Hi, we're bidding for a framework contract from the purchasing body of the public electricity and water utilities. Their meter workshops want a four-axis SCARA robot to take meters out of trays, push them onto test benches, sort them and stack the full trays. Plan on 500 a year. Half the score is price, so the robot without its cabinet has to leave our shop for about 5,000 dollars. The rest is upkeep by their own fitters. Any motor must be changeable on the pedestal without taking the arm off. After a power cut the load stays up, and the robot carries on without a homing run.

It carries 20 kg at 1000 mm reach, with 400 mm of vertical stroke, and pushes down with 200 N. The shoulder swings 120° and the elbow 140° each way, in any combination, and the tool makes a full turn each way. With a light gripper we need 330°/s at the shoulder, 540°/s at the elbow, 1150 mm/s up and down and 1250°/s at the tool. It may be slower when loaded. It should repeat within 0.05 mm in the plane.

It bolts to their pedestals with four M12 on 200 x 200 mm, and the tool may dip below the pedestal's top. The fence stands 1200 mm from the shoulder axis and the enclosure's roof is 1150 mm above the pedestal. Their hand crane takes 70 kg. Their grippers clamp on a 25 mm h7 shaft over 45 mm, and need a 15-pin socket, Ethernet, two 6 mm and two 8 mm air lines out on the arm. Drives sit in a separate cabinet on 220 V, with 1850 W of motors in all. It's a dry indoor workshop, so IP20 will do.

The designer's answer:

**What 20 kg at one metre asks**

1. **Tilt at the shoulder.** The payload alone gives 20 x 9.81 x 1.0 = 196 N m. With the arms I estimate 400 N m at rest. The shoulder bearing is allowed 580 N m, so the controller limits lifting at full load to 8 m/s²: 400 + 21.4 x 8 x 1.0 = 571 N m. With only 9 N m to spare, the 400 must first be confirmed from the weighed arms.

2. **Links of 600 and 400 mm.** Equal links of 500 mm would also reach, but the payload's inertia at the elbow would be 20 x 0.5² = 5.0 kg m² instead of 3.2. The shorter outer link allows a smaller elbow motor within the 1850 W.

3. **Motors between elbow and quill.** The lift and roll motors stand behind the quill. Nothing then reaches past the 79 mm radius of the arm's tip, and the swing stays at 1079 mm, inside the fence.

**Turning the arm without play**

4. **Strain wave reducers.** One arcminute of play at 1 m is 0.29 mm, six times the permitted error, so an ordinary planetary gearbox loses. Both joints use a size 32 unit, 81:1 at the shoulder and 51:1 at the elbow as mounted. Each has its own crossed roller bearing, which saves separate bearings, and the common size lets both share one design of seat ring.
   - Shoulder: 750 W, 2.39 N m x 81 = 194 N m, about 150 after losses, 395 peak.
   - Elbow: 500 W, 1.6 N m x 51 = 82 N m, about 64 after losses, 190 peak.
   - Under the full 580 N m, the most loaded of the sixteen M5 screws through the arm takes 4 x 580 / (16 x 0.1) = 1.45 kN.

5. **Motors that come out alone.** The shoulder and elbow motors each sit on a turned flange, in a seat ring that stays behind the reducer. The seat's 82 mm bore passes the wave generator, so four screws free motor, flange and wave generator together.

**One shaft that lifts and turns**

6. **Ball screw spline.** A 25 mm hollow shaft runs through a screw nut and a spline nut. A separate slide with a rotary head would put another motor and its moving cables on the load.
   - Lift: 400 W, 1.27 N m x 1.5 x 2π / 0.025 = 479 N, about 430 after losses. The loaded quill weighs 210 N.
   - Roll: 200 W through two belt stages of 4:1, about 9.4 N m rated. Belts cost less than a third reducer.

7. **Two brakes.** The lift brake holds 1.5 x 1.5 x 2π / 0.025 = 565 N. That isn't enough by itself: with the screw nut held, 210 N still turns the quill with 210 x 0.025 / 2π = 0.84 N m, and it would screw itself down. The roll motor is therefore braked too. Absolute encoders with battery backup avoid the homing run.

8. **Quill bending sets the loaded speed.** I permit 80 N m at the spline nut. Even on the 22.4 mm diameter at the bottom of the screw track, with the 18 mm bore, that is 80,000 / 640 = 125 MPa. Notch effect and fatigue at the tracks still have to be worked out. With the load's centre 100 mm below the shaft, the lever is 178 mm at the top and 578 mm at the bottom. Sideways acceleration is therefore limited to 22 and 6.8 m/s².

9. **End stops.** The upper collar is threaded on the quill, so a fall can't slide it off. The lower one wedges on a circlip in a groove. Each meets a urethane buffer 1.5 mm beyond the working stroke.

**Structures that suit 500 a year**

10. **Base: cast iron, sand cast on a core.** It doesn't move, so iron's weight is acceptable here. Walls are 7 mm. A weldment would need the round column, turret and hatch jigged and welded every time.

11. **Inner arm: 6061 extrusion, 156 x 72 mm, sawn to 774 mm.** A casting would need a pattern and cores for the same closed box. The 11 mm flanges give I ≈ 2 x 156 x 11 x 30.5² = 3.2 million mm⁴. The payload then lowers the elbow by about 0.13 mm, ignoring the access openings.

12. **Outer arm: A356 sand casting under an ABS hood.** Floor, ribs and posts of different heights come in one piece, and the machining shrinks to seats, bores, threads and a few flanks. The gooseneck is an A356 casting as well, open at the back so the harness can be laid in.

13. **Small pieces.** Covers, brackets and motor plates are laser cut from sheet. Hubs, flanges and collars are turned. The hood and end caps are moulded.

**Fourteen leads over the shoulder**

14. **An arched conduit.** Leads through the joints would need hollow reducers and motors set to the side. The roof leaves room above, so the harness climbs a gooseneck and crosses to the hood in a 38 mm conduit. Its fixed end stands over the shoulder axis and its other end is 24 mm from the elbow axis, so the span changes by only some 50 mm. The crown is at 1015 mm.

15. **Strain relief and plugs.** Two ties at each end hold the harness to a steel anchor. The cabinet's two cables end in connectors of different kinds behind the rear panel. The gripper's outlets lie in a well on top of the hood.

**Making**

- Sand cast, then machined: base, gooseneck, outer arm frame.
- Extruded, sawn and milled: inner arm.
- Milled from stock: rear plate, stop block, idler block, nut mount.
- Turned: seats, flanges, clamp ring, wave hubs, nose, stops, buffer seat, idler shaft, spacers, and the three large pulleys.
- Moulded: hood, end caps.
- Laser cut, some bent: panels, covers, lids, brackets, motor plates.
- Bought: motors, reducers, ball screw spline, belts, bearings, conduit, connectors.

**Assembly and service**

1. Build the shoulder drive on the bench, lower it into the base and clamp it with the ring.
2. Bolt on the inner arm through its access opening.
3. Build the outer arm on the bench: elbow drive, spline nut, idler, lift motor, quill, roll motor, user deck. Bolt it to the inner arm from below.
4. Fit gooseneck and rear panel, pull in the harness and tie it.
5. Fit covers, hood, collars, lids and caps.

For service, the shoulder motor leaves through the base's rear hatch. With the hood, the user deck and its legs off, the elbow motor comes out upward and the other two lift off with their plates. Both of these carry brakes, so the gripper must first be emptied and the quill let down onto its buffer, or propped.

**Check against the brief**

- Payload, reach, stroke: met, 20 kg, 1000 mm, 400 mm. With 20 kg and the quill down, the stretched arm turns at only √6.8 = 2.6 rad/s, or 149°/s.
- Push of 200 N: met, 430 N rated.
- Angles: met, ±137° (of which the shoulder's damper must leave 120°), ±156° (of which the elbow's buffer must leave 140°) and ±360°. The controller restricts combinations only beyond 125° and 153°.
- Speeds: met with a light tool and the quill up (1 kg asks 1.5 x 126 x 0.178 = 34 of the 80 N m), 355°/s, 564°/s, 1300 mm/s and 1400°/s. The first two keep the reducers just under 4800 rpm, where the usual greased unit ends. 372 and 600°/s would run them at 5020 and 5100 rpm, and need the supplier's release. Missed with the quill right down and both joints at the required 330 and 540°/s together: the stretched arm would give even a 1 kg tool 112 m/s², or 1.5 x 112 x 0.578 = 97 N m at the spline nut, so the controller slows them there. To keep full speed there, the permitted 80 N m, which the model still has, must rise to at least 97 (97,000 / 640 = 152 MPa in the quill), if the spline nut's life and the shaft's fatigue strength allow it. That serves 1 kg only: 2 kg would ask 2.5 x 112 x 0.578 = 162 N m, so the workshops' light gripper must be weighed first.
- Repeatability: to be tested.
- Fence and roof: met, 1079 of 1200 and 1015 of 1150 mm.
- Mass: specified at 62 kg, the sum of the pieces, under 70. To be weighed with the leads, which that sum leaves out.
- Pedestal, gripper shaft, outlets: met, with 51 mm of shaft free, though its four straight ball tracks run on to the end: the workshops must say whether their clamps hold on them. The shaft dips 84 mm below the foot.
- Supply: met, 750 + 500 + 400 + 200 = 1850 W at 220 V.
- Power cut: met by calculation, with brakes on lift and roll: 565 N against 210 N, and 1.5 x 16 = 24 N m against 0.84 N m. The battery-backed encoders spare the homing run.
- Motor change on the pedestal: to be tested, the shoulder's above all.
- IP20: to be tested.
- Price: not costed. Quotes for 500 a year must be set against the 5,000 dollars before the bid. The extrusion, castings, belts and shared reducer size serve it.

Weak spots, all still open:
- The shoulder's hard stop holds the drive's own 395 / 0.094 = 4.2 kN (4200 x 8.5 / 150 = 238 MPa in its M14 screw, of 640 in class 8.8). A runaway at top speed with 20 kg would damage it, as the load alone carries ½ x 20 x 6.2² = 384 J. ISO 10218-1 wants it to halt the loaded arm from top speed, and that is missed. Before release it needs a stronger stop and a damper, which the model doesn't have. Their force and travel have to be worked out for the arms' energy as well: even over all of the 17° beyond the required 120°, 28 mm at the stop, the load alone presses with 384 / 0.028 = 14 kN. The elbow's stop, a screw against a cast lug, has no buffer for its load's ½ x 20 x 3.94² = 155 J, and needs one too.
- A falling quill may put an estimated 50 kN on its buffer seat, still to be tested. The seat's 3 mm roof must be calculated for that beforehand, and thickened if it yields. The screw needs inspection afterwards.
- The frame's thick posts and nose boss are hard to feed, so I have the first casting X-rayed there, and add chills or feeders if it shows pores.

design.py (build123d, millimetres) builds the pieces and their assembly, and ends with product, the parts list, where each made piece names the folder of its shop programs. Its other words: bodies: what moves as one, the first standing still; joins: how the copies of a body hold; joints: a tree, each at 0 in the pose drawn; stops: copies that meet at the end of a range; couples: gears, screws, belts and cables; cables: drawn only; order: each copy with the way it comes from, and how far; show: about six seconds of the product at work; stands: false if it is held, hung or bolted down; mounted: what a wall, door or bench holds; carries: the load of its use; yearly: how many are made in a year; spec: the ratings, loads, sizes and flows of such a product; drives: what moves each axis; tools: tool points with their payload; unit: two parts of one bought reducer or screw. Part 1 of 4:

FILE: design.py
"""Four-axis SCARA robot: 1000 mm reach, 20 kg payload, 400 mm stroke. J1 stands on the origin and the arm points to -x."""

import functools
import math
from dataclasses import dataclass

from build123d import *


# ---- Axes
INNER_LENGTH, OUTER_LENGTH = 600, 400
J1_RANGE, J2_RANGE, J4_RANGE, STROKE = 137, 156, 360, 400
KEEP_OUT = {"J1": 125, "J2": 153}  # the controller never passes both at once, to the same side: the arm's tip stays 7 clear of the gooseneck
OVERTRAVEL = 1.5  # from each end of the stroke to its stop
J1_RATIO, J2_RATIO, LEAD = 81, 51, 25  # 80:1 and 50:1 gear sets with the circular spline as output
J1_SPEED, J2_SPEED, PAYLOAD = 355, 564, 20
REDUCER_RPM = {"top": 4800, "mean": 3500}  # the input speeds that both reducers are ordered for
QUILL_MOMENT, TOOL_DROP = 80, 100  # N m permitted at the spline nut, and a usual load's centre under the quill's end

# ---- Base, from the J1 axis on the floor
FOOT_FRONT, FOOT_HALF, FOOT_T, FOOT_CORNER, FOOT_REAR_CORNER = -82, 113, 17.5, 15, 3
FOOT_BOLT_X, FOOT_BOLT_Y, FOOT_SEAT_Z, FOOT_SEAT_Y, FOOT_SEAT_R = (-55, 145), 100, 16, 86, 5
FOOT_SEAT_X = ((-95, -28), (114, 182))  # the bolts' seats run out at the corners
FOOT_RELIEF_X, FOOT_RELIEF, FOOT_BLEND = (-25, 120), 1, 4
BASE_REAR, BASE_TOP, BASE_R_LOW, BASE_R_TOP, BASE_EDGE = 171, 321, 78, 75, 6
NECKING_Z, TURRET_Z, TURRET_TOP, TURRET_R = 266, 294, 322.5, 77.5
BASE_WALL, BASE_ROOF, HATCH_FRAME = 7, 15, 16
HATCH_HALF, HATCH_Z = 60, (16.5, 302)
SHELF_Z, SHELF_BORE = 262, 118
EARTH_BOSS, EARTH_Y, EARTH_Z, EARTH_SPOT = ((143, 159), (44, 72), (55, 91)), 51, (62, 84), (16, 2)  # on each side of the hatch
CAST_DRAFT, CAST_FILLET = 1.1, 3
RING_Z, RING_D, RING_H = 323, 154, 19
RING_PILOT, RING_PIN_R = 2, 74.25  # its recess for the reducer, and the pin that clocks it
BLOCK_R, BLOCK_H, BLOCK_HALF_ANGLE, STOP_PAD = (86, 108), 20, 31.5, (18, 6)  # a square pad on each end: side, thickness

# ---- Rear plates
PANEL_T, PANEL_HALF, PANEL_BOTTOM, PANEL_SEAM, PANEL_SCREW_Y = 3, 75, 3, 183, 68
PANEL_FACE = BASE_REAR + PANEL_T
AIR_Y, AIR_6_Z, AIR_8_Z = -29, (150, 125), (100, 75)
SOCKET_Y, DSUB_Z, ETHERNET_Z = 21, 126, 86
GLAND_Y, GLAND_Z, GLAND_PLATE = 22.5, 39, (92, 49, 3)

# ---- Gooseneck
NECK_BACK, NECK_DEPTH, NECK_BEND_R, NECK_SLOPE = 216, 42, 70, 35
NECK_HALF, NECK_SIDE_SLOPE, NECK_BOX_HALF, NECK_BOX_Z = 29.5, 9, 40, (322, 341)
NECK_FOOT_Z, NECK_HEEL_Z = 222, 268
NECK_EDGE, NECK_BLEND, HEAD_BLEND, HEAD_CORNER = 3, 8, 5, 22
HEAD_HALF, HEAD_X, HEAD_TOP, HEAD_BOTTOM, HEAD_STEP = 30, (-36, 37), 610, 549, 7
CHANNEL_HALF, CHANNEL_DEPTH, BOX_ROOM_HALF, HEAD_ROOF = 19.5, 35, 27, 12
COVER_T = 1
CONDUIT_D, CONDUIT_CROWN, FITTING_H, FITTING_D, FITTING_TILT = 38, 1015, 45, 52, 4
NECK_FITTING_TURN, HOOD_FITTING_TURN = 67, 51

# ---- Anchors of the harness, one at each end of the conduit
BUNDLE_D, WRAP_T, WRAP_L, WRAP_SQUEEZE = 25, 1.5, 15, 0.3  # the leads drawn tight, and the silicone sleeve round them
TIE_W, TIE_T, TIE_PITCH, TIE_HEAD = 4.8, 1.3, 7, (7, 8, 3.5)
ANCHOR_T, ANCHOR_W, ANCHOR_SPINE, ANCHOR_SLOT = 2, 19, 16, (3, 13)  # the ties go through two slots, round the spine between them
ANCHOR_R = BUNDLE_D / 2 + WRAP_T - WRAP_SQUEEZE
ANCHOR_ALONG, ANCHOR_SEAT, ANCHOR_HALF, ANCHOR_SCREW_Y = 58, 5, 26, 23  # on the gooseneck's slope, sunk under its cover

# ---- Inner arm, from the J1 axis at its underside
ARM_Z, ARM_H, ARM_HALF, ARM_CROWN, ARM_CORNER = 343, 72, 78, 2, 3
ARM_TAIL, ARM_TIP = 96, -678
ARM_FLANGE, ARM_SIDE, ARM_WEB, ARM_WEB_Y, ARM_PORT = 11, 7, 6, 26, 9
ARM_SPIGOT, ARM_OPENING, ARM_SPOT = 4, 116, 0.5
STOP_RIB, STOP_SPOT = (20, 7), (22, 1)  # metal for the stop screws' threads, and the seat of J2's
LID_SIDE, LID_T, LID_CORNER, LID_PITCH, LID_RECESS = 138, 1.5, 11, 116, 4
CAP_EDGE, CAP_BULGE, CAP_WALL, CAP_SEAT = 6, 23, 2.5, 4
J1_STOP_R, J2_STOP_R = 94, 111

# ---- Outer arm, from the J2 axis at the frame's underside
FRAME_Z, FRAME_H, ELBOW_R, TIP_R, FRAME_EDGE, FRAME_DRAFT = 430, 65, 97, 79, 13, 1.5
FRAME_WALL, FRAME_FLOOR, RIB_T, POST_D = 7, 8, 6, 16
RIB_TOP, LOW_RIB_TOP, RIB_X = 22, 13, (-130, -205, -320)  # the ribs are low under the second J4 belt
HUB_R, HUB_H, HUB_BORE, BLEND_R = 73, 13, 112, 8
LUG_R, LUG_H, LUG_HALF_ANGLE = 117, 12, 13.5
J2_SHELF, J2_BOSS_R, J2_BOSS_TOP, NUT_BOSS_R, NUT_BOSS_TOP = 3, 79, 34, 46, 14
QUILL_X = -OUTER_LENGTH
NOSE_D, NOSE_Z = (92, 54), (-20, -50)  # its flange lies on a boss of the same width, level with the hub
BUFFER_D, NOSE_BUFFER_BORE, NOSE_BUFFER_H, NOSE_RECESS = 46, 36, 8, 49  # the recess leaves room for the buffer to be squeezed to half
HOOD_WALL, HOOD_LEDGE, HOOD_SHOULDER, HOOD_LEAN = 3, 3.5, 13, (2.2, 5)
RIM_LIP_X, RIM_LIP_SET, RIM_LIP_H, RIM_LIP_LEAD = (-300, -70), HOOD_WALL + 0.5, 2.5, 0.5  # on the frame's rim, set back by the hood's wall and its play
HOOD_ROOF = [(110, 240, 14), (50, 254, 17), (-10, 263, 20), (-70, 264, 22), (-130, 255, 23), (-190, 237, 25),
             (-250, 213, 28), (-310, 187, 30), (-370, 161, 31), (-430, 130, 30), (-490, 60, 16)]  # x, ridge, drop at 80 to the side
HOOD_CREASE = [(110, 199), (36, 201), (-10, 201), (-56, 199), (-103, 194), (-149, 181), (-196, 156), (-219, 143),
               (-265, 123), (-312, 109), (-358, 99), (-404, 92), (-451, 88), (-490, 87)]
BOSS_D, BOSS_BORE, BOSS_TOP, BOSS_BLEND = 60, 54, 190, 5
SLEEVE_Z = 119  # the boss runs on inside, round the buffer's seat, and keeps fingers from the belts
FITTING_X, DECK_Z = 24, 240
WELL_R, WELL_FRONT, WINDOW_HALF, AIR_WINDOW = 38, -97, 22, ((-91, -37), 27)  # well for the user outlets, wider round the air unions

# ---- Quill, from its lower end
QUILL_Z, QUILL_D, QUILL_BORE, QUILL_L, QUILL_TURN = 242, 25, 18, 662, 17
HELIX_FROM, HELIX_START = 145, 135  # at the top stop the track still runs on for more than a lead below the screw nut
COLLAR_D, COLLAR_H, COLLAR_Z = 47, 11, 51
CLIP_WIRE, CLIP_GROOVE_R, CLIP_GAP, CLIP_Z = 2, 1.1, 3, 1.2  # DIN 7993 A 25 and its groove, above the lower collar's underside

# ---- Strain wave drives, from the face of the flexspline's brim toward the output
REDUCER_D, REDUCER_RING_H, OUTPUT_D, REDUCER_H = 142, 24, 110, 46  # size 32 hat-type unit
REDUCER_PCD, OUTPUT_PCD, SEAT_T = 132, 100, 15
WAVE_Z, WAVE_H, WAVE_D, WAVE_BORE, WAVE_PCD = 26, 16, 78.6, 30, 39
H7_MIDDLE = 0.02  # the reducers come with h7 pilots, so their seats are cut to the middle of H7
HOUSING_D, CUP_BORE = REDUCER_D + H7_MIDDLE, 78.8  # one H7 bore centres both the reducer's rigid ring and the drive seat
ARM_SEAT_D = OUTPUT_D + H7_MIDDLE  # centres the inner arm on each reducer's output
SEAT_BORE, DIAPHRAGM_ROOM = 82, (114, 1.5)  # the wave generator's long axis, 80.4 at most, passes the bore
FLANGE_D, FLANGE_T, FLANGE_PCD, FLANGE_SPIGOT = 112, 9, 100, 10
RACE_R, RACE_Z, RACE_DEPTH, ROLLERS = 58, 14, 4, 56  # crossed roller bearing
J1_SEAT_Z = RING_Z + RING_PILOT - REDUCER_RING_H - SEAT_T

# ---- Belt drives in the outer arm
J3_MOTOR, J4_MOTOR, IDLER = (-133.5, -42), (-133, 42), (-258, 28)
J3_POST_Z, J4_POST_Z, IDLER_POST_Z, MOUNT_POST_Z, MOUNT_T = 76.5, 108.5, 53, 84, 12
PLATE_T, PLATE_SLOTS = 4, [(42, -20), (42, 20), (-42, 0)]
IDLER_SLOTS, IDLER_H, IDLER_SEAT = [(35, -8), (18, 32), (-16, 33)], 32, 22
IDLER_NOSE, JACK_POST, JACK_POST_Z = -36, (IDLER[0] - 53, IDLER[1]), 70  # the block's tension screw pushes against this post
MOUNT_FEET, MOUNT_PINS = [(0, -60), (0, 60), (45, -64), (45, 64)], [(59, -64), (59, 64)]
BELT_ROOM_D = 109  # milled out of the posts round the spline nut's pulley
NUT_D, NUT_FLANGE_D, NUT_FLANGE_H, NUT_PCD = 66, 86, 8, 75  # rotary nuts of a 2525 ball screw spline
LEG_FEET, HOOD_POSTS, EARTH_POST = [(x, y) for y in (-72, 72) for x in (-42, 42)], [(-450, -37), (-450, 37)], (85, 0)

PITCH = {3: 0.5, 4: 0.7, 5: 0.8, 6: 1.0, 10: 1.5, 14: 2.0}
UPRIGHT = (Align.CENTER, Align.CENTER, Align.MIN)
HANGING = (Align.CENTER, Align.CENTER, Align.MAX)


def tan(degrees):
    return math.tan(math.radians(degrees))


def polar(r, degrees):
    return r * math.cos(math.radians(degrees)), r * math.sin(math.radians(degrees))


def circle_of(pcd, count, start=0.0):
    return [polar(pcd / 2, start + 360 * k / count) for k in range(count)]


def shifted(points, by):
    return [(x + by[0], y + by[1]) for x, y in points]


def mirrored(corners):
    """The other half of a symmetric outline."""
    return [(-p[0], *p[1:]) for p in corners[::-1]]


def grid(xs, ys):
    return [(x, y) for x in xs for y in ys]


def top(z):
    return Plane.XY.offset(z)


def under(z):
    """The face at z seen from below: its y runs against the piece's."""
    return Plane((0, 0, z), (1, 0, 0), (0, 0, -1))


def rear(x):
    return Plane.YZ.offset(x)


def from_below(points):
    """Points of the plan, as they lie on a face that is seen from below."""
    return [(x, -y) for x, y in points]


@dataclass
class Holes:
    """A pattern of holes that enter a face. Threads are plain; a blind thread is drilled three pitches deeper, a blind reamed hole 1.5."""
    face: Plane
    at: list
    d: float
    depth: float
    tapped: bool = False
    blind: bool = False
    counterbore: tuple = None
    reamed: bool = False
    core: float = None  # a blind thread's core hole runs on to this depth

    def places(self, lift=0.0):
        """Where a screw's head bears, with lift for what it clamps."""
        sunk = self.counterbore[1] if self.counterbore else 0
        return [self.face.location * Pos(x, y, lift - sunk) for x, y in self.at]

    def steps(self):
        steps = [(self.d, self.depth)] + [self.counterbore] * bool(self.counterbore)
        if self.tapped and self.blind:
            steps.append((self.d - PITCH[self.d], self.core or self.depth + 3 * PITCH[self.d]))
        if self.reamed and self.blind:
            steps.append((self.d - 0.2, self.depth + 1.5))
        return steps


def drill(*patterns):
    for holes in patterns:
        for d, depth in holes.steps():
            with Locations(*[holes.face.location * Pos(x, y, 0.5) for x, y in holes.at]):
                Cylinder(d / 2, depth + (0.5 if holes.blind or depth < holes.depth else 1), align=HANGING, mode=Mode.SUBTRACT)


def outline(points, plane=Plane.XY):
    """A sketch through corners (x, y) or (x, y, radius)."""
    with BuildSketch(plane) as sketch:
        with BuildLine():
            Polyline([p[:2] for p in points], close=True)
        make_face()
        for x, y, radius in (p for p in points if len(p) == 3):
            fillet(sketch.vertices().sort_by_distance((x, y, 0))[0], radius)
    return sketch.sketch


def turn(profile, mode=Mode.ADD):
    """Revolves a profile of (radius, z) about Z."""
    revolve(outline(profile, Plane.XZ), Axis.Z, mode=mode)


def disc(d, z0, z1, at=((0, 0),), mode=Mode.ADD):
    with Locations(*[(x, y, z0) for x, y in at]):
        Cylinder(d / 2, z1 - z0, align=UPRIGHT, mode=mode)


def brick(xs, ys, zs, mode=Mode.ADD):
    with Locations((sum(xs) / 2, sum(ys) / 2, sum(zs) / 2)):
        Box(abs(xs[1] - xs[0]), abs(ys[1] - ys[0]), abs(zs[1] - zs[0]), mode=mode)


def lead_in(d, z, way, size=0.5, at=(0, 0)):
    """Chamfers the mouth of a bore of diameter d that opens at z, upward (way 1) or downward (-1)."""
    with Locations(Pos(*at, z) * Rot(90 - 90 * way, 0, 0)):
        Cone(d / 2 - size, d / 2 + size, 2 * size, align=HANGING, mode=Mode.SUBTRACT)


def wrap(circles, plane=Plane.XY):
    """The outline of a string drawn anticlockwise round circles (x, y, radius)."""
    pairs = list(zip(circles, circles[1:] + circles[:1]))
    normals = [math.degrees(math.atan2(b[1] - a[1], b[0] - a[0]) - math.acos((a[2] - b[2]) / math.dist(a[:2], b[:2]))) for a, b in pairs]
    on = lambda circle, angle: shifted([polar(circle[2], angle)], circle)[0]
    with BuildSketch(plane) as sketch:
        with BuildLine():
            for (a, b), before, after in zip(pairs, normals[-1:] + normals, normals):
                ThreePointArc(on(a, before), on(a, before + (after - before) % 360 / 2), on(a, after))
                Line(on(a, after), on(b, after))
        make_face()
    return sketch.sketch


def sector(r0, r1, half_angle, middle, corner, plane):
    with BuildSketch(plane) as sketch:
        with BuildLine():
            inner, outer = (CenterArc((0, 0), r, middle - half_angle, 2 * half_angle) for r in (r0, r1))
            Line(inner @ 0, outer @ 0)
            Line(inner @ 1, outer @ 1)
        make_face()
        fillet(sketch.vertices(), corner)
    return sketch.sketch


# ================================================================ Base

RING_BOLTS = circle_of(REDUCER_PCD, 12, 15)
BLOCK_BOLTS, BLOCK_PINS = ([polar(sum(BLOCK_R) / 2, angle) for angle in angles] for angles in ((-24, 0, 24), (-12, 12)))
FOOT_HOLES = Holes(under(0), grid(FOOT_BOLT_X, (-FOOT_BOLT_Y, FOOT_BOLT_Y)), 14, FOOT_T + 1)  # M12 floor bolts on 200 x 200
FOOT_DOWELS = Holes(under(0), grid([-17], (-FOOT_BOLT_Y, FOOT_BOLT_Y)), 6, FOOT_T + 1, reamed=True)  # for ISO 2338 6 mm pins in the bench
FOOT_TAPS = Holes(under(0), grid([159], (-90, 90)), 6, FOOT_T + 1, tapped=True)  # for jacking screws, which lift the foot off those pins
SHELF_TAPS = Holes(top(J1_SEAT_Z), RING_BOLTS, 5, 12, tapped=True, blind=True)
BLOCK_TAPS = Holes(top(BASE_TOP), BLOCK_BOLTS, 6, BASE_ROOF, tapped=True)
BLOCK_DOWELS = Holes(top(BASE_TOP), BLOCK_PINS, 10, 10, blind=True, reamed=True)
RING_DOWEL = Holes(top(TURRET_TOP), [(0, RING_PIN_R)], 3, 6, blind=True, reamed=True)
EYE_TAPS = Holes(top(BASE_TOP), grid([147], (-54, 54)), 10, BASE_ROOF, tapped=True)  # for lifting eyes, plugged by screws
PLATE_TAPS = Holes(rear(BASE_REAR), grid((-PANEL_SCREW_Y, PANEL_SCREW_Y), (190, 310)), 4, 10, tapped=True, blind=True)
PANEL_TAPS = Holes(rear(BASE_REAR), grid((-PANEL_SCREW_Y, PANEL_SCREW_Y), (10, 176)), 4, 10, tapped=True, blind=True)
LABEL_HOLES = Holes(Plane((0, BASE_R_LOW, 0), (-1, 0, 0), (0, 1, 0)), grid((-118, -53), (33, 70)), 2.5, 5, blind=True)
BASE_EARTH_TAPS = Holes(rear(EARTH_BOSS[0][1]), grid((-EARTH_Y, EARTH_Y), EARTH_Z), 4, 10, tapped=True, blind=True, counterbore=EARTH_SPOT)


def d_shape(r, back, z):
    with BuildSketch(top(z)) as sketch:
        with BuildLine():
            ThreePointArc((0, r), (-r, 0), (0, -r))
            Polyline((0, -r), (back, -r), (back, r), (0, r))
        make_face()
    return sketch.sketch


def base_outside(back=BASE_REAR):
    """Column, turret and foot. The mould parts on y = 0, so the foot's top and front slope away from there"""
    rise = FOOT_HALF * tan(CAST_DRAFT)
    with BuildPart() as body:
        loft([d_shape(BASE_R_LOW, back, FOOT_T - 2), d_shape(BASE_R_TOP, back, BASE_TOP)], ruled=True)
        fillet([e for e in body.edges().group_by(Axis.Z)[-1] if e.center().X < back - 1], BASE_EDGE)
        turn([(0, NECKING_Z), (BASE_R_TOP - 0.2, NECKING_Z), (TURRET_R, TURRET_Z), (TURRET_R, TURRET_TOP), (0, TURRET_TOP)])
        with BuildPart():
            extrude(outline([(back, -FOOT_HALF), (back, FOOT_HALF), (FOOT_FRONT, FOOT_HALF, FOOT_CORNER), (FOOT_FRONT - rise, 0),
                             (FOOT_FRONT, -FOOT_HALF, FOOT_CORNER)]), 30, dir=(0, 0, 1))
            extrude(outline([(-FOOT_HALF, 0), (FOOT_HALF, 0), (FOOT_HALF, FOOT_T), (0, FOOT_T + rise), (-FOOT_HALF, FOOT_T)], Plane.YZ),
                    200, both=True, mode=Mode.INTERSECT)
        fillet([e for e in body.edges() if FOOT_T < e.center().Z < FOOT_T + rise + 0.1 and e.length > 100 and 0.4 * BASE_R_LOW < abs(e.center().Y) < BASE_R_LOW + 1
                and FOOT_FRONT + 10 < e.center().X < back - 1], FOOT_BLEND)
    return body.part


def base_room():
    """What the sand core leaves: the room for the motor, the hatch at the back and the way down through the shelf"""
    back = BASE_REAR - HATCH_FRAME
    with BuildPart() as room:
        loft([d_shape(BASE_R_LOW - BASE_WALL, back, HATCH_Z[0] - 4), d_shape(BASE_R_TOP - BASE_WALL, back, BASE_TOP - BASE_ROOF)], ruled=True)
        fillet(room.edges(), 4)
        disc(2 * TURRET_R + 2, SHELF_Z, BASE_TOP, mode=Mode.SUBTRACT)
        fillet(room.edges(Select.NEW), CAST_FILLET)
        disc(SHELF_BORE, SHELF_Z - 5, J1_SEAT_Z + 10)
        with BuildSketch(rear(back - 6)):
            with Locations((0, sum(HATCH_Z) / 2)):
                RectangleRounded(2 * HATCH_HALF, HATCH_Z[1] - HATCH_Z[0], 8)
        extrude(amount=HATCH_FRAME + 36)
        for side in (-1, 1):
            brick(EARTH_BOSS[0], [side * y for y in EARTH_BOSS[1]], EARTH_BOSS[2], Mode.SUBTRACT)
    return room.part


def make_base():
    with BuildPart() as base:
        add(base_outside())
        add(base_room(), mode=Mode.SUBTRACT)
        disc(HOUSING_D, J1_SEAT_Z, TURRET_TOP, mode=Mode.SUBTRACT)
        lead_in(HOUSING_D, TURRET_TOP, 1)
        brick(FOOT_RELIEF_X, (-FOOT_HALF, FOOT_HALF), (0, FOOT_RELIEF), Mode.SUBTRACT)
        for (x0, x1), side in grid(FOOT_SEAT_X, (-1, 1)):
            with BuildSketch(Plane.XZ.offset(-side * FOOT_SEAT_Y)):
                with Locations(((x0 + x1) / 2, FOOT_SEAT_Z + FOOT_SEAT_R)):
                    SlotOverall(x1 - x0, 2 * FOOT_SEAT_R)
            extrude(amount=-side * 30, mode=Mode.SUBTRACT)
        fillet([e for e in base.edges().filter_by(Axis.Z).group_by(Axis.X)[-1] if abs(e.center().Y) > FOOT_BOLT_Y], FOOT_REAR_CORNER)
        drill(FOOT_HOLES, FOOT_DOWELS, FOOT_TAPS, SHELF_TAPS, RING_DOWEL, BLOCK_TAPS, BLOCK_DOWELS, EYE_TAPS, PLATE_TAPS, PANEL_TAPS, LABEL_HOLES,
              BASE_EARTH_TAPS)
    return base.part


RING_PROFILE = [(RING_D / 2 - 0.5, 0), (RING_D / 2, 0.5), (RING_D / 2, RING_H - 0.5), (RING_D / 2 - 0.5, RING_H),
                (OUTPUT_D / 2 + 1.5, RING_H), (OUTPUT_D / 2 + 1, RING_H - 0.5), (OUTPUT_D / 2 + 1, RING_PILOT + 0.5), (OUTPUT_D / 2 + 1.5, RING_PILOT),
                (REDUCER_D / 2 + 0.02, RING_PILOT), (REDUCER_D / 2 + 0.02, 0.3), (REDUCER_D / 2 + 0.32, 0)]
RING_HOLES = Holes(top(RING_H), RING_BOLTS, 5.5, RING_H, counterbore=(9.5, 7))
RING_PIN_HOLE = Holes(top(RING_H), RING_DOWEL.at, 3.1, RING_H)
# Zero marks are slots on the -y side of J1 and J2: at zero, a 3 mm key enters both of a joint. The motor's encoder gives the rest.
MARK_W = 3
RING_MARK = (RING_D / 2 - 2, RING_D / 2 + 3, 6)  # from, to, depth
HUB_MARK, ARM_MARK, NOSE_MARK = (HUB_R - 3, HUB_R + 3, 4), (ARM_HALF - 10, ARM_HALF + 3, 1.5), (11, NOSE_BUFFER_BORE / 2, 1)


def zero_mark(mark, z0, at=(0, 0), turned=0):
    r0, r1, depth = mark
    with BuildSketch(top(z0)) as slot:
        with Locations(shifted([polar((r0 + r1) / 2, turned - 90)], at)[0]):
            SlotOverall(r1 - r0, MARK_W, rotation=turned - 90)
    extrude(slot.sketch, depth, dir=(0, 0, 1), mode=Mode.SUBTRACT)


def make_clamp_ring():
    """Presses the J1 reducer onto its seat, clear of the turret's top, and carries the zero mark."""
    with BuildPart() as ring:
        turn(RING_PROFILE)
        drill(RING_HOLES, RING_PIN_HOLE)
        zero_mark(RING_MARK, RING_H - RING_MARK[2])
    return ring.part


BLOCK_HOLES = Holes(top(BLOCK_H), BLOCK_BOLTS, 6.6, BLOCK_H, counterbore=(11, 7))
BLOCK_PIN = (BLOCK_DOWELS.d + 0.01, 22)  # m6 in H7, and shut in between two blind holes
BLOCK_PIN_HOLES = Holes(under(0), from_below(BLOCK_PINS), BLOCK_DOWELS.d, BLOCK_PIN[1] - BLOCK_DOWELS.depth + 0.5, blind=True, reamed=True)


def block_outline():
    return sector(*BLOCK_R, BLOCK_HALF_ANGLE, 0, 2, Plane.XY)


def make_stop_block():
    """Two hardened dowels take the blow, 120 kN in shear; the screws only hold the block down."""
    with BuildPart() as block:
        extrude(block_outline(), BLOCK_H)
        drill(BLOCK_HOLES, BLOCK_PIN_HOLES)
    return block.part


def make_stop_pad():
    with BuildPart() as pad:
        with BuildSketch():
            RectangleRounded(STOP_PAD[0], STOP_PAD[0], 1)
        extrude(amount=STOP_PAD[1])
    return pad.part


# ================================================================ Gooseneck

NECK_START = (HEAD_X[1], HEAD_TOP - HEAD_STEP)
NECK_KNEE = NECK_START[1] - (NECK_BACK - NECK_START[0]) * tan(NECK_SLOPE)
NECK_TANGENT = NECK_BEND_R * tan((90 - NECK_SLOPE) / 2)
NECK_FRONT_KNEE = NECK_KNEE - NECK_DEPTH * tan((90 - NECK_SLOPE) / 2)
HEEL_ANGLE = math.degrees(math.atan2(NECK_HEEL_Z - NECK_FOOT_Z, NECK_BACK - PANEL_FACE))
HEEL_L = math.hypot(NECK_HEEL_Z - NECK_FOOT_Z, NECK_BACK - PANEL_FACE)
SLOPE_L = (NECK_BACK - NECK_START[0]) / polar(1, NECK_SLOPE)[0] - NECK_TANGENT
SLOPE_FACE = Plane((NECK_START[0], 0, NECK_START[1]), (0, 1, 0), (polar(1, NECK_SLOPE)[1], 0, polar(1, NECK_SLOPE)[0]))  # its y runs up the slope
HEEL_FACE = Plane((PANEL_FACE, 0, NECK_FOOT_Z), (0, 1, 0), (polar(1, HEEL_ANGLE)[1], 0, -polar(1, HEEL_ANGLE)[0]))
RIM_Y, BOX_RIM_Y = 24.5, 33.5
SLOPE_TAPS = Holes(SLOPE_FACE, grid((-RIM_Y, RIM_Y), (-16, -160)), 3, 7, tapped=True, blind=True)
ANCHOR_TAPS = Holes(SLOPE_FACE.offset(-ANCHOR_SEAT), grid((-ANCHOR_SCREW_Y, ANCHOR_SCREW_Y), [-ANCHOR_ALONG]), 3, 7, tapped=True, blind=True)
BACK_TAPS = Holes(rear(NECK_BACK), grid((-RIM_Y, RIM_Y), [420]) + grid((-BOX_RIM_Y, BOX_RIM_Y), [280]), 3, 7, tapped=True, blind=True)
HEEL_TAPS = Holes(HEEL_FACE, grid((-BOX_RIM_Y, BOX_RIM_Y), (14, 54)), 3, 6, tapped=True, blind=True)
NECK_BOLTS = grid((-BOX_RIM_Y, BOX_RIM_Y), (252, 292))
NECK_TAPS = Holes(Plane((PANEL_FACE, 0, 0), (0, -1, 0), (-1, 0, 0)), NECK_BOLTS, 5, 11, tapped=True, blind=True)
FITTING_THREAD = 36  # M36 x 1.5


def neck_profile():
    throat = PANEL_FACE - (HEAD_BOTTOM - NECK_FRONT_KNEE) / tan(NECK_SLOPE)
    return [(PANEL_FACE, NECK_FOOT_Z + 3), (PANEL_FACE + 3 / tan(HEEL_ANGLE), NECK_FOOT_Z + 3), (NECK_BACK, NECK_HEEL_Z), (NECK_BACK, NECK_KNEE, NECK_BEND_R),
            NECK_START, (HEAD_X[1], HEAD_TOP), (HEAD_X[0], HEAD_TOP), (HEAD_X[0], HEAD_BOTTOM + 24, HEAD_CORNER),
            (HEAD_X[0] + 23, HEAD_BOTTOM, HEAD_CORNER), (throat, HEAD_BOTTOM, 60), (PANEL_FACE, NECK_FRONT_KNEE, NECK_BEND_R - NECK_DEPTH)]


def along_neck(section, z0, run_on=0.0):
    """Sweeps a section, given as (out from the back, y), up the neck's back from z0."""
    dx, dz = polar(run_on, NECK_SLOPE)
    with BuildPart() as swept:
        with BuildLine(Plane.XZ) as back:
            FilletPolyline((NECK_BACK, z0), (NECK_BACK, NECK_KNEE), (NECK_START[0] - dx, NECK_START[1] + dz), radius=NECK_BEND_R)
        sweep(outline(section, Plane((NECK_BACK, 0, z0))), back.line)
    return swept.part


def neck_flanks():
    """The gooseneck's width: a neck that narrows away from its back, between a square head and a wider box."""
    half = lambda out: NECK_HALF + out * tan(NECK_SIDE_SLOPE)
    box_tilt = math.degrees(math.atan2(NECK_BOX_Z[1] - NECK_BOX_Z[0], NECK_DEPTH))
    with BuildPart() as flanks:
        add(along_neck([(2, -half(2)), (2, half(2)), (-56, half(-56)), (-56, -half(-56))], NECK_BOX_Z[0] - 10))
        head = Plane((26, 0, HEAD_BOTTOM), (0, 1, 0), (1, 0, -0.08))
        extrude(outline([(-18, -8), (18, -8), (HEAD_HALF, 0, HEAD_BLEND), (HEAD_HALF, 80), (-HEAD_HALF, 80), (-HEAD_HALF, 0, HEAD_BLEND)], head),
                130, both=True)
        box = Plane((PANEL_FACE, 0, NECK_BOX_Z[0]), (0, 1, 0), (1, 0, tan(box_tilt)))
        extrude(outline([(-NECK_BOX_HALF, -130), (NECK_BOX_HALF, -130), (NECK_BOX_HALF, 0, NECK_BLEND), (18, 20), (-18, 20),
                         (-NECK_BOX_HALF, 0, NECK_BLEND)], box), 70, both=True)
    return flanks.part


def neck_blended(sharp):
    """Blends the neck into its box and its head, and rounds the two edges of its front, which then run on to the head's top."""
    with BuildPart() as body:
        add(sharp)
        fillet([e for e in body.edges() if NECK_BOX_Z[1] < e.center().Z < NECK_BOX_Z[1] + 10 and abs((e % 0.5).X) > 0.9], NECK_BLEND)
        fillet([e for e in body.edges() if HEAD_BOTTOM - 10 < e.center().Z < HEAD_BOTTOM - 6 and abs(e.center().Y) < HEAD_HALF - 3 and abs((e % 0.5).X) > 0.95],
               NECK_BLEND)
        fillet([e for e in body.edges() if abs(e.center().X - PANEL_FACE) < 1 and abs(e.center().Y) > CHANNEL_HALF and e.center().Z > NECK_BOX_Z[1] + 10],
               NECK_EDGE)
    return body.part


def neck_channel():
    """The cable way, open to the back, with a seat in its rims for the harness's anchor"""
    with BuildPart() as room:
        add(along_neck([(8, -CHANNEL_HALF), (8, CHANNEL_HALF), (-CHANNEL_DEPTH, CHANNEL_HALF - 2.5, 4), (-CHANNEL_DEPTH, 2.5 - CHANNEL_HALF, 4)],
                       NECK_BOX_Z[0] - 10))
        extrude(outline([(HEAD_X[0] + 8, HEAD_TOP), (HEAD_X[0] + 8, HEAD_BOTTOM + 27, HEAD_CORNER - 8),
                         (HEAD_X[0] + 27, HEAD_BOTTOM + 8, HEAD_CORNER - 8), (46, HEAD_BOTTOM + 8), (46, HEAD_TOP)], Plane.XZ),
                CHANNEL_HALF + 0.5, both=True)
        brick((-60, 120), (-50, 50), (HEAD_TOP - HEAD_ROOF, HEAD_TOP + 30), Mode.SUBTRACT)
        brick((PANEL_FACE - 12, NECK_BACK + 8), (-BOX_ROOM_HALF, BOX_ROOM_HALF), (NECK_FOOT_Z - 8, NECK_BOX_Z[0] - 4))
        with BuildSketch(ANCHOR_TAPS.face):
            with Locations((0, -ANCHOR_ALONG)):
                RectangleRounded(2 * ANCHOR_HALF + 1.5, ANCHOR_W + 3, 3)
        extrude(amount=ANCHOR_SEAT + 3)
    return room.part


def make_gooseneck():
    with BuildPart() as neck:
        extrude(outline(neck_profile(), Plane.XZ), NECK_BOX_HALF + 5, both=True)
        add(neck_flanks(), mode=Mode.INTERSECT)
        blended, level = neck_blended(neck.part), top(NECK_BOX_Z[0] + 6)
        split(bisect_by=level, keep=Keep.BOTTOM)  # the box stays sharp where it lies on the rear plate
        split(blended, level, Keep.TOP, Mode.ADD)
        add(neck_channel(), mode=Mode.SUBTRACT)
        disc(FITTING_THREAD, HEAD_TOP - HEAD_ROOF - 1, HEAD_TOP, mode=Mode.SUBTRACT)
        drill(SLOPE_TAPS, ANCHOR_TAPS, BACK_TAPS, HEEL_TAPS, NECK_TAPS)
    return neck.part


def cleared(holes, t, d):
    """Clearance holes over a pattern, in a sheet of thickness t."""
    return Holes(holes.face.offset(t), holes.at, d, t)


COVER_FLARE = [(NECK_BOX_HALF, NECK_HEEL_Z), (NECK_BOX_HALF, NECK_BOX_Z[1], NECK_BLEND), (NECK_HALF, NECK_BOX_Z[1] + 10)]
COVER_GAP = 1


def make_neck_cover():
    with BuildPart() as cover:
        add(along_neck([(0, -NECK_HALF), (COVER_T, -NECK_HALF), (COVER_T, NECK_HALF), (0, NECK_HALF)], COVER_FLARE[-1][1], -COVER_GAP))
        extrude(outline(COVER_FLARE + mirrored(COVER_FLARE), rear(NECK_BACK)), COVER_T, dir=(1, 0, 0))
        drill(cleared(SLOPE_TAPS, COVER_T, 3.4), cleared(BACK_TAPS, COVER_T, 3.4))
    return cover.part


def make_heel_cover():
    with BuildPart() as cover:
        with BuildSketch():
            with Locations((0, HEEL_L / 2 + 1)):
                RectangleRounded(2 * NECK_BOX_HALF, HEEL_L - 3, 2)
            with Locations(*HEEL_TAPS.at):
                Circle(3.4 / 2, mode=Mode.SUBTRACT)
        extrude(amount=COVER_T)
    return cover.part


# ================================================================ Inner arm

OUTPUT_BOLTS = circle_of(OUTPUT_PCD, 16, 11.25)
LID_BOLTS = grid((-LID_PITCH / 2, LID_PITCH / 2), (-LID_PITCH / 2, LID_PITCH / 2))
CAP_BOLTS = grid((-70, 70), (-29, 29))
J2_AT = (-INNER_LENGTH, 0)
ARM_FLOOR = ARM_FLANGE - ARM_SPOT
J1_OUTPUT_HOLES = Holes(top(ARM_FLOOR), OUTPUT_BOLTS, 5.5, ARM_FLOOR)
J2_OUTPUT_HOLES = Holes(under(ARM_H - ARM_FLOOR), shifted(OUTPUT_BOLTS, J2_AT), 5.5, ARM_FLOOR)
J1_LID_TAPS = Holes(top(ARM_H), LID_BOLTS, 4, ARM_FLANGE, tapped=True)
J2_LID_TAPS = Holes(under(LID_RECESS), shifted(LID_BOLTS, J2_AT), 4, ARM_FLANGE - LID_RECESS, tapped=True)
J1_STOP_TAP = Holes(under(0), [(-J1_STOP_R, 0)], 14, ARM_FLANGE + STOP_RIB[1], tapped=True)
J2_STOP_TAP = Holes(top(ARM_H), [(J2_STOP_R - INNER_LENGTH, 0)], 14, ARM_FLANGE + STOP_RIB[1], tapped=True, counterbore=STOP_SPOT)
TAIL_TAPS = Holes(Plane((ARM_TAIL, 0, ARM_H / 2), (0, 1, 0), (1, 0, 0)), CAP_BOLTS, 4, 10, tapped=True, blind=True)
TIP_TAPS = Holes(Plane((ARM_TIP, 0, ARM_H / 2), (0, -1, 0), (-1, 0, 0)), CAP_BOLTS, 4, 10, tapped=True, blind=True)


def arm_outline(inset=0.0, plane=Plane.XY):
    """The beam's outside, about its middle: flat above and below, with crowned sides."""
    w, h = ARM_HALF - inset, ARM_H / 2 - inset
    with BuildSketch(plane) as sketch:
        with BuildLine():
            for s in (1, -1):
                ThreePointArc((s * (w - ARM_CROWN), -s * h), (s * w, 0), (s * (w - ARM_CROWN), s * h))
                Line((s * (w - ARM_CROWN), s * h), (-s * (w - ARM_CROWN), s * h))
        make_face()
        fillet(sketch.vertices(), ARM_CORNER)
    return sketch.sketch


def arm_section(plane=Plane.XY):
    """The extrusion: three chambers, with metal for the cap screws in the corners and for the stop screws in the middle"""
    h, y0, y1 = ARM_H / 2 - ARM_FLANGE, ARM_WEB_Y + ARM_WEB / 2, ARM_HALF - ARM_SIDE
    with BuildSketch(plane) as section:
        add(arm_outline())
        w, (rib, rise) = ARM_WEB_Y - ARM_WEB / 2, STOP_RIB
        half = [(-w, -h, 3), (-rib / 2, -h, 2), (-rib / 2, rise - h, 2), (rib / 2, rise - h, 2), (rib / 2, -h, 2), (w, -h, 3)]
        add(outline(half + [(-y, -z, r) for y, z, r in half]), mode=Mode.SUBTRACT)
        for s in (1, -1):
            add(outline([(s * y0, -h, 3), (s * (y1 - ARM_PORT), -h, 3), (s * y1, ARM_PORT - h, 3), (s * y1, h - ARM_PORT, 3), (s * (y1 - ARM_PORT), h, 3),
                         (s * y0, h, 3)]),
                mode=Mode.SUBTRACT)
    return section.sketch

def make_inner_arm():
    with BuildPart() as arm:
        extrude(arm_section(Plane((ARM_TIP, 0, ARM_H / 2), (0, 1, 0), (1, 0, 0))), ARM_TAIL - ARM_TIP, dir=(1, 0, 0))
        disc(ARM_SEAT_D, 0, ARM_SPIGOT, mode=Mode.SUBTRACT)
        lead_in(ARM_SEAT_D, 0, -1)
        disc(ARM_OPENING, ARM_FLOOR, ARM_H, mode=Mode.SUBTRACT)
        disc(ARM_SEAT_D, ARM_H - ARM_SPIGOT, ARM_H, [J2_AT], Mode.SUBTRACT)
        lead_in(ARM_SEAT_D, ARM_H, 1, at=J2_AT)
        disc(ARM_OPENING, 0, ARM_H - ARM_FLOOR, [J2_AT], Mode.SUBTRACT)
        with BuildSketch():
            with Locations(J2_AT):
                RectangleRounded(LID_SIDE + 1, LID_SIDE + 1, LID_CORNER + 0.5)
        extrude(amount=LID_RECESS, mode=Mode.SUBTRACT)
        zero_mark(ARM_MARK, 0)
        zero_mark(ARM_MARK, ARM_H - ARM_MARK[2], J2_AT)
        drill(J1_OUTPUT_HOLES, J2_OUTPUT_HOLES, J1_LID_TAPS, J2_LID_TAPS, J1_STOP_TAP, J2_STOP_TAP, TAIL_TAPS, TIP_TAPS)
    return arm.part


def make_lid():
    with BuildPart() as lid:
        with BuildSketch():
            RectangleRounded(LID_SIDE, LID_SIDE, LID_CORNER)
            with Locations(*LID_BOLTS):
                Circle(4.5 / 2, mode=Mode.SUBTRACT)
        extrude(amount=LID_T)
    return lid.part


def cap_body(wall):
    """The cap's outside (wall 0) or the room in it; it stands on z = 0, and is drawn from its mould along z."""
    with BuildPart() as body:
        loft([arm_outline(wall + z * tan(1.5), top(z)) for z in (-bool(wall), CAP_BULGE + 1)], ruled=True)
        with BuildSketch(Plane.XZ):
            with BuildLine():
                edge = CAP_EDGE - 1 - 1.1 * wall
                ThreePointArc((-ARM_HALF - 2, edge), (0, CAP_BULGE - wall), (ARM_HALF + 2, edge))
                Polyline((ARM_HALF + 2, edge), (ARM_HALF + 2, -2), (-ARM_HALF - 2, -2), (-ARM_HALF - 2, edge))
            make_face()
        extrude(amount=ARM_H, both=True, mode=Mode.INTERSECT)
        if wall:
            with Locations(*[(x, y, -1) for x, y in CAP_BOLTS]):
                Cone(6, 6.8, CAP_BULGE, align=UPRIGHT, mode=Mode.SUBTRACT)
        else:
            fillet(body.faces().sort_by(Axis.Z)[-1].edges(), 1.5)
            with Locations(*[(x, y, CAP_SEAT) for x, y in CAP_BOLTS]):
                Cone(4, 4.3, 12, align=UPRIGHT, mode=Mode.SUBTRACT)
            disc(4.5, 0, CAP_SEAT, CAP_BOLTS, Mode.SUBTRACT)
    return body.part


def make_end_cap():
    with BuildPart() as cap:
        add(cap_body(0))
        add(cap_body(CAP_WALL), mode=Mode.SUBTRACT)
    return cap.part


# ================================================================ Outer arm

QUILL_AT = (QUILL_X, 0)
NUT_BOLTS = circle_of(NUT_PCD, 6, 30)
NOSE_BOLTS = from_below([polar(40, angle) for angle in (0, 125, 235)])  # uneven, so that the nose fits one way only
J2_SHELF_TAPS = Holes(top(J2_SHELF), RING_BOLTS, 5, J2_SHELF + HUB_H, tapped=True)
SPLINE_TAPS = Holes(top(NUT_BOSS_TOP), shifted(NUT_BOLTS, QUILL_AT), 5, NUT_BOSS_TOP, tapped=True, blind=True, core=NUT_BOSS_TOP + HUB_H + 1)
NOSE_TAPS = Holes(under(-HUB_H), shifted(NOSE_BOLTS, QUILL_AT), 4, 11, tapped=True, blind=True)
J3_TAPS = Holes(top(J3_POST_Z), shifted(PLATE_SLOTS, J3_MOTOR), 5, 14, tapped=True, blind=True)
J4_TAPS = Holes(top(J4_POST_Z), shifted(PLATE_SLOTS, J4_MOTOR), 5, 14, tapped=True, blind=True)
IDLER_TAPS = Holes(top(IDLER_POST_Z), shifted(IDLER_SLOTS, IDLER), 5, 14, tapped=True, blind=True)
MOUNT_TAPS = Holes(top(MOUNT_POST_Z), shifted(MOUNT_FEET, QUILL_AT), 5, 14, tapped=True, blind=True)
MOUNT_DOWELS = Holes(top(MOUNT_POST_Z), shifted(MOUNT_PINS, QUILL_AT), 5, 9, blind=True, reamed=True)
LEG_TAPS = Holes(top(FRAME_H), LEG_FEET, 4, 11, tapped=True, blind=True)
ARM_EARTH_TAP = Holes(top(FRAME_H), [EARTH_POST], 4, 11, tapped=True, blind=True)
HOOD_HOLES = Holes(under(0), HOOD_POSTS, 4.5, FRAME_H, counterbore=(8, 37))
POSTS = [(holes.at, holes.face.origin.Z) for holes in (J3_TAPS, J4_TAPS, IDLER_TAPS, MOUNT_TAPS, MOUNT_DOWELS, LEG_TAPS, ARM_EARTH_TAP)]
POSTS += [(HOOD_POSTS, FRAME_H), ([JACK_POST], JACK_POST_Z)]
TENSION_POSTS = [(*J3_TAPS.at[1], J3_POST_Z), (*J4_TAPS.at[1], J4_POST_Z), (*JACK_POST, JACK_POST_Z)]
TENSION_FLAT, TENSION_FLAT_H = 6.5, 20  # from a post's axis to the flat that a tension screw bears on


def plan(z, elbow_in, tip_in):
    return wrap([(0, 0, ELBOW_R - elbow_in), (QUILL_X, 0, TIP_R - tip_in)], top(z))


def tub(floor, rim, wall):
    """The frame's outside (wall 0), or what lies a wall inside it."""
    with BuildPart() as body:
        loft([plan(z, *2 * [wall + (FRAME_H - z) * tan(FRAME_DRAFT)]) for z in (floor, rim)], ruled=True)
        fillet(body.edges().group_by(Axis.Z)[0], FRAME_EDGE - wall)
    return body.part


def footed(half, z, draft):
    """The flank of a rib or boss that stands on the frame's floor, from its toe up."""
    foot = half + (z - FRAME_FLOOR) * tan(draft)
    return [(foot + CAST_FILLET + 0.5, FRAME_FLOOR - 1), (foot + CAST_FILLET + 0.5, FRAME_FLOOR), (foot, FRAME_FLOOR, CAST_FILLET), (half, z)]


def rib(z):
    flank = footed(RIB_T / 2, z, 3)
    return flank + mirrored(flank)


def frame_casting(stock=0.0):
    """The frame before it is bored and drilled; stock raises the faces that are machined."""
    rim = FRAME_H + stock
    with BuildPart() as frame:
        add(tub(0, rim, 0))
        add(tub(FRAME_FLOOR, rim + 1, FRAME_WALL), mode=Mode.SUBTRACT)
        with BuildPart():  # ribs, bosses and the webs that join posts to the wall
            for x, z in zip(RIB_X, (RIB_TOP, RIB_TOP, LOW_RIB_TOP)):
                extrude(outline(rib(z), Plane.XZ.shift_origin((x, 0, 0))), ELBOW_R, both=True)
            for x0, x1, z in ((QUILL_X + 56, RIB_X[1], LOW_RIB_TOP), (RIB_X[1], 4 - J2_BOSS_R, RIB_TOP)):
                extrude(outline(rib(z), rear(x0)), x1 - x0, dir=(1, 0, 0))
            bosses = [([(0, 0)], J2_BOSS_R, J2_BOSS_TOP), ([QUILL_AT], NUT_BOSS_R, NUT_BOSS_TOP + stock)]
            for places, r, z in bosses + [(at, POST_D / 2, height + stock) for at, height in POSTS]:
                with BuildPart(mode=Mode.PRIVATE) as boss:
                    turn([(0, FRAME_FLOOR - 1), *footed(r, z, FRAME_DRAFT), (0, z)])
                with Locations(*places):
                    add(boss.part)
            for x, y in LEG_FEET + MOUNT_TAPS.at + MOUNT_DOWELS.at + HOOD_POSTS + [EARTH_POST]:
                out = 24 * Vector(x - min(max(x, QUILL_X), 0), y).normalized()
                loft([wrap([(x, y, POST_D / 2 - 1 + grow), (x + out.X, y + out.Y, POST_D / 2 + 5 + grow)], top(z)) for z, grow in ((0, 1.8), (FRAME_H - 4, 0))])
            add(tub(FRAME_FLOOR - 2, J4_POST_Z + 10, FRAME_WALL - 3), mode=Mode.INTERSECT)
        for at, r in (((0, 0), HUB_R), (QUILL_AT, NOSE_D[0] / 2)):
            with BuildPart(mode=Mode.PRIVATE) as boss:
                turn([(0, -HUB_H - stock), (r - 0.2, -HUB_H - stock), (r + 0.3, 0, BLEND_R), (r + BLEND_R + 0.5, 0), (r + BLEND_R + 0.5, 2), (0, 2)])
            with Locations(at):
                add(boss.part)
        loft([sector(HUB_R - 8, LUG_R + grow, LUG_HALF_ANGLE + grow / 1.5, 180, 2, top(z)) for z, grow in ((-LUG_H, 0), (1, 0.5))], ruled=True)
    return frame.part


def rim_lips():
    """Stand on both flanks of the rim, just inside the hood, and keep its skirt off the belts when a hand pushes it"""
    with BuildPart() as lips:
        extrude(plan(FRAME_H, RIM_LIP_SET, RIM_LIP_SET), RIM_LIP_H)
        chamfer(lips.edges().group_by(Axis.Z)[-1], RIM_LIP_LEAD)
        add(tub(FRAME_FLOOR, FRAME_H + RIM_LIP_H + 1, FRAME_WALL), mode=Mode.SUBTRACT)
        brick(RIM_LIP_X, (-ELBOW_R, ELBOW_R), (FRAME_H, FRAME_H + RIM_LIP_H), Mode.INTERSECT)
    return lips.part


def make_frame():
    with BuildPart() as frame:
        add(frame_casting())
        add(rim_lips())
        disc(HUB_BORE, -HUB_H, J2_SHELF, mode=Mode.SUBTRACT)
        disc(HOUSING_D, J2_SHELF, J2_BOSS_TOP, mode=Mode.SUBTRACT)
        lead_in(HOUSING_D, J2_BOSS_TOP, 1)
        disc(NUT_D, -HUB_H, NUT_BOSS_TOP, [QUILL_AT], Mode.SUBTRACT)
        lead_in(NUT_D, NUT_BOSS_TOP, 1, at=QUILL_AT)
        lead_in(NUT_D, -HUB_H, -1, at=QUILL_AT)
        disc(BELT_ROOM_D, NUT_BOSS_TOP, MOUNT_POST_Z, [QUILL_AT], Mode.SUBTRACT)
        for x, y, z in TENSION_POSTS:
            brick((x + TENSION_FLAT, x + 12), (y - 12, y + 12), (z - TENSION_FLAT_H, z), Mode.SUBTRACT)
        zero_mark(HUB_MARK, -HUB_H)
        drill(J2_SHELF_TAPS, SPLINE_TAPS, NOSE_TAPS, J3_TAPS, J4_TAPS, IDLER_TAPS, MOUNT_TAPS, MOUNT_DOWELS, LEG_TAPS, ARM_EARTH_TAP, HOOD_HOLES)
    return frame.part


NOSE_SPIGOT_R, NOSE_TOP, NOSE_FLOOR = NUT_D / 2 - 0.05, 3 - HUB_H, (NOSE_Z[1] + NOSE_BUFFER_H, -37)
NOSE_OUTSIDE = [(NOSE_D[1] / 2 - 0.5, NOSE_Z[1]), (NOSE_D[1] / 2, NOSE_Z[1] + 0.5), (NOSE_D[1] / 2, NOSE_Z[0], BLEND_R), (NOSE_D[0] / 2 - 0.5, NOSE_Z[0]),
                (NOSE_D[0] / 2, NOSE_Z[0] + 0.5), (NOSE_D[0] / 2, -HUB_H - 0.5)]
NOSE_SEAT = [(NOSE_D[0] / 2 - 0.5, -HUB_H), (NOSE_SPIGOT_R, -HUB_H), (NOSE_SPIGOT_R, NOSE_TOP - 0.5), (NOSE_SPIGOT_R - 0.5, NOSE_TOP)]
NOSE_INSIDE = [(28, NOSE_TOP), (28, -14), (23.5, -14), (23.5, NOSE_FLOOR[1]), (14, NOSE_FLOOR[1])]
NOSE_MOUTH = [(14, NOSE_FLOOR[0]), (NOSE_RECESS / 2, NOSE_FLOOR[0]), (NOSE_RECESS / 2, NOSE_Z[1])]
NOSE_HOLES = Holes(under(NOSE_Z[0]), NOSE_BOLTS, 4.5, -HUB_H - NOSE_Z[0], counterbore=(8, 4.5))


def make_nose():
    """Centres itself in the spline nut's bore, and is screwed on from below. The buffer for the lower collar lies flush in its tip.
    J3 is at zero where the 3 mm key just passes between its rim and that collar, and J4 where the tool flat faces its mark."""
    with BuildPart() as nose:
        turn(NOSE_OUTSIDE + NOSE_SEAT + NOSE_INSIDE + NOSE_MOUTH)
        zero_mark(NOSE_MARK, NOSE_FLOOR[0], turned=QUILL_TURN)
        drill(NOSE_HOLES)
    return nose.part


WELL_SCREWS = grid((-22, -100), (-29, 29))


def hood_wall(inset, z0):
    with BuildPart() as wall:
        loft([plan(z, *(inset + (z - FRAME_H) * tan(lean) for lean in HOOD_LEAN)) for z in (z0, 280)], ruled=True)
    return wall.part


def hood_roof(wall):
    """All that lies under the crowned roof, or under its inner face."""
    sections, half = [], 105
    for k, (x, ridge, drop) in enumerate(HOOD_ROOF):
        before, after = HOOD_ROOF[max(k - 1, 0)], HOOD_ROOF[min(k + 1, len(HOOD_ROOF) - 1)]
        fall = (after[1] - before[1]) / (after[0] - before[0])
        crown = ridge - wall * math.hypot(1, fall)
        sag = (crown - ridge + drop + wall * math.hypot(1, fall, drop / 40)) * (half / 80) ** 2
        with BuildSketch(rear(x)) as section:
            with BuildLine():
                Bezier((-half, crown - sag), (0, crown + sag), (half, crown - sag))
                Polyline((half, crown - sag), (half, 0), (-half, 0), (-half, crown - sag))
            make_face()
        sections.append(section.sketch)
    with BuildPart() as roof:
        loft(sections)
    return roof.part


def well(grow, z0):
    """The well round the conduit fitting and the outlets, from its floor up."""
    with BuildPart() as body:
        loft([wrap([(FITTING_X, 0, r), (WELL_FRONT, 0, r)], top(z)) for z, r in ((z0, WELL_R - 2 + grow), (z0 + 35, WELL_R + 2 + grow))], ruled=True)
    return body.part


@functools.cache
def hood_body(wall):
    """The hood's outside (wall 0) or the room in it: a crowned shell, set back above the crease from a skirt."""
    rim = FRAME_H - bool(wall)
    with BuildPart() as skirt:
        add(hood_wall(wall, rim))
        with BuildSketch(Plane.XZ.offset(-ELBOW_R - 10)):
            with BuildLine():
                crease = Spline([(x, z - 1.1 * wall) for x, z in HOOD_CREASE])
                Polyline(crease @ 1, (HOOD_CREASE[-1][0], 0), (HOOD_CREASE[0][0], 0), crease @ 0)
            make_face()
        extrude(amount=2 * ELBOW_R + 20, mode=Mode.INTERSECT)
        if not wall:
            fillet(max(skirt.faces(), key=lambda f: f.normal_at().Z).edges(), 4)
    with BuildPart() as body:
        add(hood_wall(HOOD_LEDGE + wall, rim + 3))
        add(hood_roof(wall), mode=Mode.INTERSECT)
        fillet(max(body.faces(), key=lambda f: f.normal_at().Z).edges(), HOOD_SHOULDER - wall)
        add(skirt.part)
        if wall:
            add(well(wall, DECK_Z), mode=Mode.SUBTRACT)
            with Locations(*[(x, y, FRAME_H - 1) for x, y in HOOD_POSTS]):  # screw bosses
                Cone(4.8, 5.3, 50, align=UPRIGHT, mode=Mode.SUBTRACT)
            with Locations(*[(x, y, FRAME_H - 1) for x, y in HOOD_POSTS]):
                Cylinder(2.5, 10, align=UPRIGHT)
                Cone(2.4, 1.9, 39, align=UPRIGHT)
            with Locations((QUILL_X, 0, SLEEVE_Z)):
                Cone(BOSS_D / 2 - 0.1, BOSS_D / 2 + 1.2, BOSS_TOP - SLEEVE_Z, align=UPRIGHT, mode=Mode.SUBTRACT)
                Cone(BOSS_BORE / 2 + 1.3, BOSS_BORE / 2, BOSS_TOP + 1 - SLEEVE_Z, align=UPRIGHT)
        else:
            with Locations((QUILL_X, 0, BOSS_TOP)):
                Cone(BOSS_D / 2 + 0.9, BOSS_D / 2, 68, align=HANGING)
            fillet([e for e in body.edges(Select.NEW) if e.center().Z < BOSS_TOP - 1], BOSS_BLEND)
            add(well(0, DECK_Z + HOOD_WALL), mode=Mode.SUBTRACT)
            with BuildSketch(top(DECK_Z - 1)):
                with Locations((FITTING_X, 0)):
                    Circle(31)
                with Locations(((FITTING_X + WELL_FRONT) / 2 - 13, 0)):
                    RectangleRounded(FITTING_X - WELL_FRONT + 26, 2 * WINDOW_HALF, 8)
                (x0, x1), half = AIR_WINDOW
                with Locations(((x0 + x1) / 2, 0)):
                    RectangleRounded(x1 - x0, 2 * half, 4)
                with Locations(*WELL_SCREWS):
                    Circle(4.5 / 2)
            extrude(amount=HOOD_WALL + 2, mode=Mode.SUBTRACT)
    return body.part


def make_hood():
    with BuildPart() as hood:
        add(hood_body(0))
        add(hood_body(HOOD_WALL), mode=Mode.SUBTRACT)
    return hood.part


# ================================================================ Motors and strain wave drives

@dataclass(frozen=True)
class Motor:
    side: float
    pilot: float
    pcd: float
    screw: int
    flange: float
    shaft: float
    shaft_l: float
    length: float
    end_screw: int

    def end_tap(self):
        return Holes(top(self.shaft_l), [(0, 0)], self.end_screw, 2.5 * self.end_screw, tapped=True, blind=True)

    def bolts(self):
        return circle_of(self.pcd, 4, 45)

    def plug(self, side):
        """The mouth of the power plug (side -1) or the encoder plug (1); leads leave it toward the motor's back."""
        return self.side / 2 + 7, 7 * side, 45 - self.length


MOTOR_1, MOTOR_2 = Motor(80, 70, 90, 6, 8, 19, 35, 140, 6), Motor(60, 50, 70, 4, 6, 14, 30, 130, 5)
MOTOR_3, MOTOR_4 = Motor(60, 50, 70, 4, 6, 14, 30, 135, 5), Motor(60, 50, 70, 4, 6, 11, 30, 110, 4)
KEYS = {11: (4, 7.3), 14: (5, 9.3), 19: (6, 12.3)}  # DIN 6885: shaft, key width, keyway's floor in the hub
CLEARANCE = {3: 3.4, 4: 4.5, 5: 5.5, 6: 6.6}
FIT, CLOSE_FIT = 0.03, 0.02  # come off a spigot or shaft that is pushed in by hand
SEAT_FIT = 0.05  # g6 in the housing's H7, at its mean; the Oldham coupling takes it up
# Each hub and pulley is drawn against the shoulder of its motor's shaft by a screw in the shaft's end; it stands a little proud of that end.
SHOULDER_Z, SHOULDER, END_GAP, END_WASHER_T = 3.5, 2, 0.5, 3


def rotor_profile(motor, gap):
    r, drum, back = motor.shaft / 2 + SHOULDER + gap, 0.25 * motor.side + 10 * gap, 40 - motor.length
    return [(r, SHOULDER_Z), (r, -18 + gap), (drum, -18 + gap), (drum, back - gap), (r, back - gap), (r, back - 25 - gap), (0, back - 25 - gap)]


def make_motor_case(motor):
    """Stator, housing, encoder and plugs; the mounting face is z = 0."""
    with BuildPart() as case:
        with BuildSketch():
            RectangleRounded(motor.side, motor.side, 4)
        extrude(amount=-motor.length + 24)
        with BuildSketch(top(-motor.flange)):
            with PolarLocations(motor.pcd / 2 + 6, 4, 45):
                SlotOverall(2 * motor.screw + 13, 2 * motor.screw + 1)
        extrude(amount=-motor.length, mode=Mode.SUBTRACT)
        disc(motor.side - 4, -motor.length, 24 - motor.length)
        disc(motor.pilot - FIT, 0, 3)
        for side in (-1, 1):
            x, y, z = motor.plug(side)
            brick((x - 8, x + 7), (y - 6, y + 6), (z, z + 22))
        disc(CLEARANCE[motor.screw], -motor.flange, 0, motor.bolts(), Mode.SUBTRACT)
        turn([(0, SHOULDER_Z)] + rotor_profile(motor, 0.03), Mode.SUBTRACT)
    return case.part


def make_motor_rotor(motor):
    """The rotor with its shaft, parallel key and tapped end."""
    r, (width, floor) = motor.shaft / 2 - CLOSE_FIT / 2, KEYS[motor.shaft]
    with BuildPart() as rotor:
        turn([(0, motor.shaft_l), (r - 0.5, motor.shaft_l), (r, motor.shaft_l - 0.5), (r, SHOULDER_Z)] + rotor_profile(motor, 0))
        brick((0, floor - 0.3), (FIT / 2 - width / 2, width / 2 - FIT / 2), (10, motor.shaft_l - 2))
        drill(motor.end_tap())
    return rotor.part


def keyway(bore, z0, z1):
    width, floor = KEYS[bore]
    brick((0, floor), (-width / 2, width / 2), (z0, z1), Mode.SUBTRACT)


BRIM_O_RING, OUTPUT_O_RING, O_RING_CORD, O_RING_GROOVE, O_RING_ROOM = 118, 86, 1.5, 1.15, 1.9
SPIGOT_O_RING, SPIGOT_GROOVE = 79, (FLANGE_T + 4, FLANGE_T + 6)
FLANGE_BOLTS = circle_of(FLANGE_PCD, 4, 22.5)
SEAT_HOLES = Holes(top(SEAT_T), RING_BOLTS, 5.5, SEAT_T)
SEAT_TAPS = Holes(under(0), from_below(FLANGE_BOLTS), 5, 9, tapped=True, blind=True)
